Biology and pharmacy labs keep asking us for an amber, graduated 500 mL media bottle with its own screw cap. They mix, store, sterilise and pour light-sensitive liquids with it, then wash it and use it again. I want 100,000 a year at no more than €4 each to make, complete. We're a laboratory glassworks. There's money for three new sets of tooling in all, and one person at the end of the line to put things together and pack.

It holds 500 mL, with at least 530 to the brim so people can swirl. They must be able to read 100 to 400 mL in steps of 50, true within 5%, while no more than 10% of the light from 290 to 450 nm gets in. Everything goes through steam at 121 °C with the cap half a turn loose, so it has to breathe there, and it all meets water, ethanol and bleach. Closed with an ordinary 2 N·m twist it mustn't leak lying down full, and a strong hand at 2.9 N·m mustn't damage it. No drips down the outside after pouring. Whatever touches the sample comes apart by hand for washing. It should stand on a 10 degree slope and weigh no more than 420 g empty, cap included.

It has to fit the clamps and racks labs already own: 86 ±1.5 mm across and 176 ±2 mm high without the cap. The neck is GL45 to DIN 168-1: right-hand thread, 44.3 to 45 mm outside, core 42.3 at most, pitch 4, with an opening of at least 27 mm for pipettes. It must also take the GL45 caps and dispensers they have. Those reach 20.6 mm below the rim, have 42.6 mm clear inside their thread, and leave 3 mm free above the rim.

## Design

## What the brief fixes, and what it leaves open

The racks fix the outside of the body and GL45 fixes the neck thread. I am free to choose the wall, the inside shape, the way it seals and the way it pours. The cases that size things are:

- **Heat:** steam at 121 °C, then perhaps a cold splash, a drop of about 100 °C.
- **Torque:** 2.9 N·m on the closure.
- **Leak:** under 0.2 m of liquid head, so contact all round matters more than force.
- **Pouring:** the last drop must break off or run back in.

## Four choices that settle the layout

| Question | Chosen | Alternative | Why the alternative loses |
|---|---|---|---|
| Body material | Borosilicate 3.3 | Soda-lime glass | A sudden 100 °C drop gives EαΔT/(1−ν) ≈ 80 MPa at the surface, against 26 MPa in borosilicate |
| Amber colour | Silver stain fired on the outside | Glass melted amber | 100,000 × 0.38 kg is 38 t a year, too little for a tank of its own colour |
| Pouring edge | Separate plastic ring | Flared glass rim | Glass needs a rounded rim so as not to chip, and water wets it, so a drop clings |
| Seal | Lip and seat moulded into the cap | Loose flat liner | Another piece to buy, fit and wash |

That leaves three pieces, one for each set of tooling: bottle, pouring ring and cap.

## A body that can be read

With 86 mm outside and a 3.5 mm wall, the bore of the body is 79 mm and its area 49.0 cm². So 50 mL stands 10.20 mm high, and I space the lines at 10.2. The floor is 6 mm above the bench, which puts 100 mL at 27.6 mm and 400 mL at 88.8 mm. The outside is a true cylinder from about 26 to 96 mm, so all seven lines lie on it and can be screen-printed.

The lines are white enamel, long at the hundreds and joined by one upright. They are drawn 0.1 mm deep to place them, but no glass is removed. Numerals belong to the print artwork.

Above the cylinder, a small ridge at 109 to 112 mm spans the 500 mL level, which works out at about 110.4 mm. A cone at 33 degrees from the axis leads to the neck. The brim holds about 597 mL.

The middle of the base is raised 1.5 mm, so the bottle stands on a narrow ring about 66 mm across instead of rocking on a blown floor.

## A neck for the ring and for GL45 caps

The mouth is 30 mm for about its top 10 mm and widens to 34 mm below. The thread is GL45, 44.7 mm outside, drawn plain at 45. The collar's slope begins 21.2 mm under the rim, so a cap that reaches 20.6 mm stops short of it.

Above the thread is a 39 mm spigot for the pouring ring, with a groove 37.6 mm across below its crest.

## Pouring without a drip

The ring is a PP funnel, which water wets poorly. It rises from 0.25 mm thick on the rim to a flared edge 1.8 mm up. Existing caps limit it twice: at 41.6 mm across it passes their 42.6 mm threads with 0.5 mm a side, and their ceiling stays 1.2 mm above it.

It has to come off by hand and still hold in steam. A bead on a 0.4 mm skirt catches 0.5 mm behind the spigot's crest. It rests, sprung out by 0.35 mm, on a ramp 30 degrees from the axis. That is steeper than the friction angle (about 14 degrees at 0.25), so the bead draws the flange down on the rim. A cone of 10 degrees on the glass spreads the bead as the ring goes on, and the head overhangs the skirt by 0.7 mm for a thumbnail.

## A seal meant to stand a strong hand

A lip alone would let the cap run on until its ceiling met the pouring ring. I split the work:

1. A lip 0.5 mm thick enters the mouth and is squeezed 0.15 mm a side, a hoop strain of 0.15/15.15 = 1%. This is the seal.
2. A seat 1.1 mm wide, with rounded edges, then lands on the flat of the rim. It stops the cap and seals a second time.

At 2.9 N·m the seat carries 2,900/(22 × 0.28 + 17 × 0.25) ≈ 280 N, with friction of 0.25. Taken as a strip from seat to skirt, the 2.2 mm top sees about 18 MPa, roughly half the yield of PP.

Half a turn lifts the cap 2 mm. The lip reaches 1.9 mm below the rim, so it is out of the mouth and air passes along the thread. The thread's lead angle is 1.6 degrees, far below friction, so the cap stays where it is left.

## Making 100,000 a year

| Piece | Material | Process | What it asks of the shape |
|---|---|---|---|
| Bottle | Borosilicate glass 3.3 | Blown in an iron mould, thread and groove formed in the neck ring; annealed, stained, printed, fired | Round, even wall, large radii |
| Pouring ring | PP, medical grade | Injection moulded; a sleeve draws back, then the bead strips off the core | Undercut of 0.65 on 19 mm, 3.4%, and of 0.2 below the flared edge, 1% |
| Cap | PP, medical grade | Injection moulded, gated in the middle of the top; threaded core unscrews | 1 degree of draft, 1.2 mm of steel between lip and seat |

There are no bought parts.

## Order of assembly

1. Gauge thread, bore and spigot on the annealed bottle, then stain, print and fire it.
2. Weigh water in samples to check the scale.
3. Press the ring on until it snaps.
4. Screw the cap on to a set torque, leak-test samples upside down, and pack.

The last two steps suit one person, with no glue or tools beyond a torque chuck. At 100,000 a year there is about a minute for each bottle.

## Check against the brief

- **500 mL, 530 to the brim:** met, about 597.
- **Scale within 5%:** met as drawn, within 0.5%. To be tested on blown glass: a floor 1 mm too thick costs over 4 mL at the 100 mL line.
- **Light:** to be tested on stained samples.
- **Steam, breathing:** met by bottle and cap. The materials bear 121 °C, and at half a turn the lip's tip is 0.1 mm above the rim, about 0.6 mm from the rounded glass. Play in the thread lets the cap settle, but the lip would touch only over 1 mm lower. The ring's hold when hot is to be tested (below).
- **Water, ethanol, bleach:** met by glass and PP; the enamel's life in repeated washing is to be tested.
- **Leak at 2 N·m:** to be tested.
- **2.9 N·m:** not shown for every thread. The sum above holds at a friction of 0.25, but a slippery thread loads the seat more: at a friction of 0.15 it sees about 450 N and the top 29 MPa, close to yield. A 2.7 mm top would lower that to about 19 MPa; it isn't in the model yet, and that case is to be tested.
- **No drips:** to be tested.
- **Apart by hand:** three pieces. Ring force to be tested; I estimate 75 to 80 N pulled or pushed squarely, less from one side. How much less a thumbnail needs is still to be worked out.
- **10 degree slope:** met. Even with the centre of mass at half the closed height, it tips at atan(33/91) = 20 degrees.
- **420 g:** met as drawn. Glass is (766.7 − 597.1) cm³ × 2.23 = 378 g, and with cap and ring about 393 g. A 4 mm wall would bring it to about 428 g, 8 g too heavy, so the wall is 3.5 mm from the heel to the neck. That leaves 27 g for uneven blowing, and drop tests have to show that it still stands knocks.
- **86 and 176 mm:** met at nominal; gauge in production. With the ring on it stands 177.8 mm, which leaves the glass only 0.2 mm to vary upward, so the rim has to come down by about 1 mm, unless the buyer says that the ring doesn't count.
- **GL45 neck, 27 mm opening:** met at nominal, with 44.7 mm outside, and 29.8 mm at the narrowest mouth. The thread's core isn't drawn, and is gauged in production. Existing caps clear collar and ring. One with a full-width flat liner would land on the ring, which then has to come off.
- **€4:** not costed. Glass, stain, print, firing, moulding and packing have to be priced before tooling is ordered. Three pieces, no liner, one plastic and clear glass from the common melt serve it.

Weak spots that stay open:

- The mouth varies by 0.1 mm a side. On the widest, the lip keeps only 0.05 mm of squeeze; if it is also undersize, or has set after being heated shut, the seat seals alone. On the narrowest it may take some set. The leak test has to cover both, with caps that were heated shut; if the seat alone leaks, the lip needs more squeeze.
- At 121 °C the bead grows 0.28 mm more than the glass. It still catches 0.22 mm, or 0.12 on the smallest spigot, where it no longer pulls down. That is the one to test hot, and the bead must be deeper if the ring lifts.
- On other makers' necks with mouths over 30.3 mm, this cap's lip doesn't touch. The brief doesn't ask it to seal there.

design.py (build123d, millimetres) builds the pieces and their assembly, and ends with product, the parts list, where each made piece names the folder of its shop programs. Its other words: bodies: what moves as one, the first standing still; joints: a tree, each at 0 in the pose drawn; after: joints that move first; holds_by: the pair that keeps a setting, or hand, or load; flexible: thin and springy; stops: copies that meet at the end of a range; order: each copy with the way it comes from, and how far; show: about six seconds of the product at work; comes_out: pulls right out; bends: pressed aside as the other moves; yearly: how many are made in a year; spec: the ratings, loads, sizes and flows of such a product; lead: screwed in along its way; tolerances: datums, sizes and fits that matter, by piece.

FILE: design.py
"""Amber graduated media bottle, 500 mL, with a GL45 screw cap and a pouring ring."""
from math import cos, degrees, radians, sin, tan

from build123d import *


# GL45 thread to DIN 168-1: round, right hand, one start
THREAD_D, PITCH = 45, 4  # neck 44.7 and cap 45.3, with crests 42.6 clear, are both drawn plain at 45
CAP_LIFT = 24  # once the thread has let go, until a finger reaches the ring

# Bottle
BODY_R, RIM_Z = 43, 176
WALL, BASE = 3.5, 4.5
PUNT, PUNT_R, FOOT_R, PUNT_ROUND = 1.5, 22, 30, 15  # raised base inside the standing ring
HEEL_R, HEEL_Z, HEEL_ROUND, HEEL_BLEND = 40.3, 21, 8, 80
FLOOR_R, FLOOR_ROUND = 37, 6
SHOULDER_Z, SHOULDER_ROUND = 102, 24
RIDGE_R, RIDGE_Z, RIDGE_H, RIDGE_ROUND = 39.2, 112, 3, 3
CONE = 33  # of the shoulder, from the axis
NECK_R, NECK_ROUND = 21.8, 20
# The collar's crest is 24.5 under the rim, and its slope clears the skirt of a standard GL45 cap, 20.6 under the rim
COLLAR_R, COLLAR_Z, COLLAR_H, COLLAR_ROUND = 26, 150, 4.8, 1.5  # COLLAR_R reaches the unrounded corner
BORE_R, BORE_H, MOUTH_ROUND, THROAT_R = 15, 12, 1.2, 17  # GL45 mouth, which widens to the throat
SPIGOT_R, SPIGOT_H, SPIGOT_ROUND = 19.5, 7, 1.5  # carries the pouring ring
LEAD_IN, LEAD_IN_H, CREST_H, RIM_ROUND = 10, 3, 1, 0.5  # cone that spreads the ring's bead
GROOVE, RAMP = 0.7, 30  # the bead pulls on this ramp, at an angle above that of friction
THREAD_LEAD, EDGE = 1.4, 0.4
GLASS_TOL = 0.2  # each way, on the diameters that plunger and neck ring give to mouth and spigot

# Graduation, 100 to 400 mL in steps of 50
TICKS, TICK_Z, TICK_STEP = 7, 27.6, 10.2
SCALE_ANGLE, LONG_ARC, SHORT_ARC, LINE_W = -52.5, 42, 22, 0.8
LINE_DEPTH = 0.1  # the lines are white enamel, fired on an unbroken wall, and only drawn as engraved

# Cap
CAP_ROUND, DRAFT = 2.5, 1
BAND_R, BAND_H, SKIRT_R = 26.4, 5.5, 25.1
RIBS, RIB_R, RIB_H, RIB_ROOT = 40, 1.1, 0.7, 0.8
CEILING, HEADROOM = 23.6, 3  # GL45 cap: its depth, and the room over the rim when it seals
CAP_TOP, CAP_LEAD, CEILING_ROUND, ROOT = 2.2, 1.5, 0.6, 0.6
# A thin lip seals in the mouth; then a seat lands on the rim, takes the hand's torque and seals a second time
LIP_T, LIP_LEAD, LIP_CONE, LIP_ROUND, LIP_ROOT = 0.5, 0.7, 15, 0.15, 0.3
SQUEEZE = 0.15  # radial, of the lip in the GL45 mouth
SEAT_R, SEAT_T, SEAT_ROUND = 17, 1.1, 0.4  # on the flat of the rim, inside the pouring ring
GATE_R, GATE_DEPTH = 2, 0.3  # dimple for the gate's scar

# Pouring ring, narrow enough for the crests of the cap's thread to pass over it, and under any GL45 cap's ceiling
RING_R, RING_WALL, RING_PLAY = 20.8, 0.4, 0.15
POUR_H, POUR_EDGE, FLARE = 1.8, 0.3, 0.2
FLANGE_R, FLANGE_T = 18, 0.25  # the funnel runs out thin on the rim, and drains into the mouth
HEAD_DROP, HEAD_LAND = 0.4, 0.6  # shoulder for a thumbnail
BEAD, BEAD_LAND, PRELOAD = 0.5, 0.15, 0.35  # at 121 C the bead grows 0.28 more than the glass

THREAD_R = THREAD_D / 2
THREAD_FOOT, LEDGE_Z = COLLAR_Z + COLLAR_H, RIM_Z - SPIGOT_H
THREAD_TOP = LEDGE_Z - THREAD_LEAD
RIM_R = SPIGOT_R - LEAD_IN_H * tan(radians(LEAD_IN))
RAMP_Z, RAMP_SLOPE = RIM_Z - LEAD_IN_H - CREST_H, tan(radians(RAMP))
CAP_H, SEAL_Z = CEILING + CAP_TOP, CEILING - HEADROOM
CAP_Z = RIM_Z - SEAL_Z
BEAD_R, BEAD_Z = SPIGOT_R - BEAD, RAMP_Z - RIM_Z - (BEAD - PRELOAD) / RAMP_SLOPE
FOOT_Z = BEAD_Z - 2 * BEAD_LAND
SLOPE = tan(radians(DRAFT))
TICK_HEIGHTS = [TICK_Z + k * TICK_STEP for k in range(TICKS)]
ON_FLOOR = (Align.CENTER, Align.CENTER, Align.MIN)


def cone_z(r, under=0):
    """Height at which the shoulder's cone, or one that lies so far under it, has the radius r."""
    return RIDGE_Z + (RIDGE_R - r) / tan(radians(CONE)) - under / sin(radians(CONE))


# The glass in half section, from the base upward: corners (r, z) or (r, z, radius)
OUTSIDE = [
    (0, PUNT), (PUNT_R, PUNT, PUNT_ROUND), (FOOT_R, 0, PUNT_ROUND),  # base
    (HEEL_R, 0, HEEL_ROUND), (BODY_R, HEEL_Z, HEEL_BLEND), (BODY_R, SHOULDER_Z, SHOULDER_ROUND),  # body
    (RIDGE_R, RIDGE_Z - RIDGE_H, RIDGE_ROUND), (RIDGE_R, RIDGE_Z, RIDGE_ROUND),  # ridge
    (NECK_R, cone_z(NECK_R), NECK_ROUND), (NECK_R, COLLAR_Z, EDGE), (COLLAR_R, COLLAR_Z, COLLAR_ROUND),  # neck, collar
    (THREAD_R, THREAD_FOOT), (THREAD_R, THREAD_TOP), (THREAD_R - THREAD_LEAD, LEDGE_Z, EDGE),  # GL45 neck thread
    (SPIGOT_R - GROOVE, LEDGE_Z, EDGE), (SPIGOT_R - GROOVE, RAMP_Z - GROOVE / RAMP_SLOPE, SPIGOT_ROUND),  # groove
    (SPIGOT_R, RAMP_Z, SPIGOT_ROUND), (SPIGOT_R, RIM_Z - LEAD_IN_H, SPIGOT_ROUND), (RIM_R, RIM_Z, RIM_ROUND)]  # crest, rim
INSIDE = [
    (0, PUNT + BASE), (FLOOR_R, PUNT + BASE, FLOOR_ROUND), (BODY_R - WALL, HEEL_Z, HEEL_BLEND - WALL),  # floor
    (BODY_R - WALL, SHOULDER_Z - WALL / 4, SHOULDER_ROUND - WALL),  # body
    (RIDGE_R - WALL, RIDGE_Z - RIDGE_H - WALL / 4, WALL), (RIDGE_R - WALL, cone_z(RIDGE_R - WALL, WALL), WALL),  # ridge
    (THROAT_R, cone_z(THROAT_R, WALL), NECK_ROUND), (THROAT_R, COLLAR_Z, NECK_ROUND),  # throat
    (BORE_R, RIM_Z - BORE_H, NECK_ROUND), (BORE_R, RIM_Z, MOUTH_ROUND)]  # mouth


def half_section(corners):
    """A closed outline in the XZ plane; a third number rounds that corner."""
    with BuildSketch(Plane.XZ) as section:
        with BuildLine():
            Polyline([corner[:2] for corner in corners], close=True)
        make_face()
        for r, z, *radius in corners:
            if radius:
                fillet(section.vertices().sort_by_distance((r, z, 0))[0], radius[0])
    return section.sketch


def make_bottle():
    """The graduation faces +x."""
    # Ticks, long at the hundreds and short between them, and the upright that joins them: (arc, middle, height)
    lines = [(SHORT_ARC if k % 2 else LONG_ARC, z, LINE_W) for k, z in enumerate(TICK_HEIGHTS)]
    lines.append((degrees(LINE_W / BODY_R), TICK_HEIGHTS[TICKS // 2], TICK_HEIGHTS[-1] - TICK_Z))
    with BuildPart() as bottle:
        revolve(half_section(OUTSIDE + INSIDE[::-1]), Axis.Z)
        for arc, z, height in lines:
            with BuildSketch(Plane.XZ.rotated((0, 0, -arc / 2))):
                with Locations((BODY_R, z)):
                    Rectangle(2 * LINE_DEPTH, height)
            revolve(axis=Axis.Z, revolution_arc=arc, mode=Mode.SUBTRACT)
    return bottle.part


def make_cap():
    """z = 0 is the skirt's edge."""
    grip_h = CAP_H - BAND_H
    crest_r = SKIRT_R + RIB_H
    # The lip's knee bears on the bore where the mouth's rounded edge ends, and a cone under it leads in
    knee_r, knee_z = BORE_R + SQUEEZE, SEAL_Z - MOUTH_ROUND
    tip_r, tip_z = knee_r - LIP_LEAD * tan(radians(LIP_CONE)), knee_z - LIP_LEAD
    back_r = knee_r - LIP_T
    seat_in, seat_out = SEAT_R - SEAT_T / 2, SEAT_R + SEAT_T / 2
    with BuildSketch() as grip:
        Circle(SKIRT_R)
        with PolarLocations(crest_r - RIB_R, RIBS):
            Circle(RIB_R)
        fillet([v for v in grip.vertices() if abs(Vector(v).length - SKIRT_R) < 1e-3], RIB_ROOT)
    grip_top = scale(grip.sketch, 1 - grip_h * SLOPE / SKIRT_R)
    with BuildPart() as cap:
        # Smooth band, and the ribbed grip above it
        Cone(BAND_R, BAND_R - BAND_H * SLOPE, BAND_H, align=ON_FLOOR)
        loft([Pos(0, 0, BAND_H) * grip.sketch, Pos(0, 0, CAP_H) * grip_top], ruled=True)
        # The top: rounded across the ribs, with a dimple in the middle
        revolve(half_section([
            (0, CAP_H - GATE_DEPTH), (GATE_R, CAP_H - GATE_DEPTH), (GATE_R + GATE_DEPTH, CAP_H), (crest_r, CAP_H, CAP_ROUND),
            (crest_r, CAP_H / 2), (BAND_R, CAP_H / 2), (BAND_R, CAP_H + 1), (0, CAP_H + 1)]), Axis.Z, mode=Mode.SUBTRACT)
        # The inside
        revolve(half_section([
            (0, CEILING), (back_r - (CEILING - tip_z) * SLOPE, CEILING, ROOT),
            (back_r, tip_z), (tip_r, tip_z, LIP_ROUND),  # sealing lip
            (knee_r, knee_z), (knee_r + (CEILING - knee_z) * SLOPE, CEILING, LIP_ROOT),
            (seat_in - HEADROOM * SLOPE, CEILING, LIP_ROOT), (seat_in, SEAL_Z, SEAT_ROUND),  # seat
            (seat_out, SEAL_Z, SEAT_ROUND), (seat_out + HEADROOM * SLOPE, CEILING, ROOT),
            (THREAD_R, CEILING, CEILING_ROUND), (THREAD_R, CAP_LEAD),  # GL45 cap thread
            (THREAD_R + CAP_LEAD, 0), (0, 0)]), Axis.Z, mode=Mode.SUBTRACT)
    return cap.part


def make_ring():
    """z = 0 is the underside of the flange, which lies on the rim."""
    # The thin skirt is hooked in to a bead. The groove's ramp springs it PRELOAD out, and so draws the flange down
    bore_r = SPIGOT_R + RING_PLAY
    skirt_r, knee_z = bore_r + RING_WALL, BEAD_Z + bore_r - BEAD_R
    foot_r = BEAD_R + RING_WALL
    hook_z = FOOT_Z + skirt_r - foot_r
    with BuildPart() as ring:
        revolve(half_section([
            (FLANGE_R, 0), (bore_r + knee_z * SLOPE, 0, EDGE), (bore_r, knee_z, EDGE),  # socket
            (BEAD_R, BEAD_Z), (BEAD_R, BEAD_Z - BEAD_LAND), (BEAD_R + BEAD_LAND / 2, FOOT_Z), (foot_r, FOOT_Z),  # bead
            (skirt_r, hook_z, EDGE + RING_WALL), (skirt_r - hook_z * SLOPE, -HEAD_DROP, EDGE / 2),  # skirt
            (RING_R, -HEAD_DROP), (RING_R, HEAD_LAND - HEAD_DROP), (RING_R - FLARE, POUR_H / 2, POUR_EDGE),  # head
            (RING_R, POUR_H), (RING_R - POUR_EDGE, POUR_H), (FLANGE_R, FLANGE_T)]), Axis.Z)  # pouring edge, funnel
    return ring.part


if __name__ == "__main__":
    assembly = Compound(children=[
        Location((0, 0, 0), (0, 0, SCALE_ANGLE)) * make_bottle(),  # Bottle-1
        Location((0, 0, RIM_Z)) * make_ring(),  # Pouring ring-1
        Location((0, 0, CAP_Z)) * make_cap(),  # Cap-1
    ])

NECK_THREAD = {"male": True, "d": THREAD_D, "pitch": PITCH, "from": [0, 0, THREAD_TOP], "to": [0, 0, THREAD_FOOT]}
CAP_THREAD = {"male": False, "d": THREAD_D, "pitch": PITCH, "from": [0, 0, CAP_LEAD], "to": [0, 0, CEILING - CEILING_ROUND]}
FREE = round(360 * (THREAD_TOP - CAP_Z - CAP_LEAD) / PITCH)  # here the thread lets go
CLEAR = FREE + 360 * CAP_LIFT / PITCH
LIP_TRAVEL = (MOUTH_ROUND - (MOUTH_ROUND - SQUEEZE) * cos(radians(LIP_CONE))) / sin(radians(LIP_CONE))
TOUCH = round(360 * LIP_TRAVEL / PITCH)  # here the lip's cone meets the glass
PLUGGED, LIP_DRAG = 25, 450  # from here on the lip is in the mouth, and drags with so many N mm
SEATING = 10  # the hand's torque flexes the top on its seat over this angle; the top is drawn unbent
UP, MOUTH = [0, 0, 1], [0, 0, RIM_Z]
CAP_GRIP = [SKIRT_R + RIB_H, 0, CAP_Z + CAP_H / 2]
RING_GRIP, RING_PUSH = [RING_R, 0, RIM_Z], [RING_R - POUR_EDGE / 2, 0, RIM_Z + POUR_H]
BODY_GRIP = [-BODY_R, 0, SHOULDER_Z * 2 / 3]
SEAL, SNAP = ["Cap-1", "Bottle-1"], ["Pouring ring-1", "Bottle-1"]

product = {
    "name": "Amber graduated media bottle, 500 mL, GL45",
    "yearly": 100000,
    "pieces": {
        "Bottle": {"folder": "bottle", "material": "borosilicate glass 3.3", "finish": "#b83c00 glass", "threads": [NECK_THREAD]},
        "Pouring ring": {"folder": "pouring_ring", "material": "PP medical", "finish": "#e8e8e4 plastic", "flexible": True},
        "Cap": {"folder": "cap", "material": "PP medical", "finish": "#0471ce plastic", "threads": [CAP_THREAD]}},
    "bodies": {"bottle": ["Bottle-1"], "ring": ["Pouring ring-1"], "cap": ["Cap-1"]},
    "joints": [
        {"name": "cap", "type": "screw", "on": "bottle", "moves": "cap", "at": MOUTH, "axis": UP,
         "pitch": PITCH, "range": [0, CLEAR], "comes_out": True, "holds_by": SEAL},
        # The ring is prised off and rolled on from one side, with less force than this square slide takes
        {"name": "ring", "type": "slide", "on": "bottle", "moves": "ring", "at": MOUTH, "axis": UP,
         "range": [0, SPIGOT_H], "after": {"cap": CLEAR}, "comes_out": True, "holds_by": SNAP}],
    "stops": [{"joint": "cap", "at": 0, "between": SEAL}, {"joint": "ring", "at": 0, "between": SNAP}],
    "bends": [SNAP],  # the cap's lip bends too, and is drawn unbent, SQUEEZE into the glass
    "order": [{"put": ["Bottle-1"]},
              {"put": ["Pouring ring-1"], "from": UP, "travel": 10},
              {"put": ["Cap-1"], "from": UP, "travel": 30, "lead": PITCH, "at": MOUTH}],
    "show": [{"move": {"cap": FREE}, "seconds": 1.6}, {"move": {"cap": CLEAR}, "seconds": 0.8},
             {"move": {"ring": SPIGOT_H}, "seconds": 0.6}, {"move": {"ring": 0}, "seconds": 0.6},
             {"move": {"cap": FREE}, "seconds": 0.8}, {"move": {"cap": 0}, "seconds": 1.6}],
    "tolerances": {"Bottle": {"features": [
        {"at": [BORE_R, 0, RIM_Z - 2 * MOUTH_ROUND], "size": [-GLASS_TOL, GLASS_TOL]},
        {"at": [SPIGOT_R, 0, RAMP_Z + 0.7 * CREST_H], "size": [-GLASS_TOL, GLASS_TOL]}]}},
    "spec": {
        "size": [2 * BODY_R, 2 * BODY_R, CAP_Z + CAP_H],
        "grams": 395,  # empty, with the cap
        "loads": [{"joint": "cap", "newton_metres": 2.9}],
        # Half a turn loose, the lip is out of the mouth and air vents along the thread's clearance, which isn't drawn
        "flows": [{"of": "water", "bar": 0.02, "in": [0, 0, RIDGE_Z], "out": [SPIGOT_R - 0.5, 0, RIM_Z + POUR_H - 0.5],
                   "open": {"cap": CLEAR}, "shut": {"cap": 0}}],
        "mates": [["Bottle-1", "GL45 neck"], ["Cap-1", "GL45 cap"]],
        "wetted": ["Bottle-1", "Pouring ring-1", "Cap-1"],
        "meets": ["water", "ethanol", "bleach", "autoclave"],
        "range_c": [0, 121],
        "acts": [
            {"act": "lift", "mate": "bench", "grip": "Bottle-1", "at": BODY_GRIP, "from": 0, "to": 100, "by": ["weight"],
             "curve": [[0, 0], [1, 3.9], [100, 3.9]], "source": "worked"},
            {"act": "screw cap open", "joint": "cap", "from": 0, "to": FREE, "grip": "Cap-1", "at": CAP_GRIP, "hold": "Bottle-1",
             "by": [SEAL], "curve": [[0, 1000], [SEATING, LIP_DRAG], [PLUGGED, LIP_DRAG], [TOUCH, 20], [FREE, 20]], "source": "worked"},
            {"act": "take cap off", "mate": "GL45 neck", "from": 0, "to": CAP_LIFT, "grip": "Cap-1", "at": CAP_GRIP, "hold": "Bottle-1",
             "by": ["weight"], "curve": [[0, 0.13], [CAP_LIFT, 0.13]], "source": "worked"},
            # Pouring is a free tilt of the whole bottle and has no joint: degrees against the weight held
            {"act": "tilt to pour", "mate": "beaker", "from": 0, "to": 110, "grip": "Bottle-1", "at": BODY_GRIP,
             "by": ["weight of glass and liquid"], "curve": [[0, 8.6], [60, 8.6], [90, 5.1], [110, 3.7]], "source": "worked"},
            {"act": "pouring ring off", "joint": "ring", "from": 0, "to": SPIGOT_H, "grip": "Pouring ring-1", "at": RING_GRIP, "hold": "Bottle-1",
             "by": [SNAP], "curve": [[0, 65], [0.3, 75], [0.8, 45], [1.6, 12], [4.2, 0], [SPIGOT_H, 0]], "source": "worked"},
            {"act": "pouring ring on", "joint": "ring", "from": SPIGOT_H, "to": 0, "grip": "Pouring ring-1", "at": RING_PUSH, "hold": "Bottle-1",
             "by": [SNAP], "curve": [[SPIGOT_H, 0], [4.2, 0], [1.6, 80], [0.8, 45], [0.2, -25], [0, 0]], "source": "worked"},
            {"act": "put cap on", "mate": "GL45 neck", "from": CAP_LIFT, "to": 0, "grip": "Cap-1", "at": CAP_GRIP, "hold": "Bottle-1",
             "by": ["weight"], "curve": [[CAP_LIFT, -0.13], [0, -0.13]], "source": "worked"},
            {"act": "screw cap close", "joint": "cap", "from": FREE, "to": 0, "grip": "Cap-1", "at": CAP_GRIP, "hold": "Bottle-1",
             "by": [SEAL], "curve": [[FREE, 20], [TOUCH, 20], [PLUGGED, LIP_DRAG], [SEATING, LIP_DRAG], [0, 2000]], "source": "worked"}]},
}
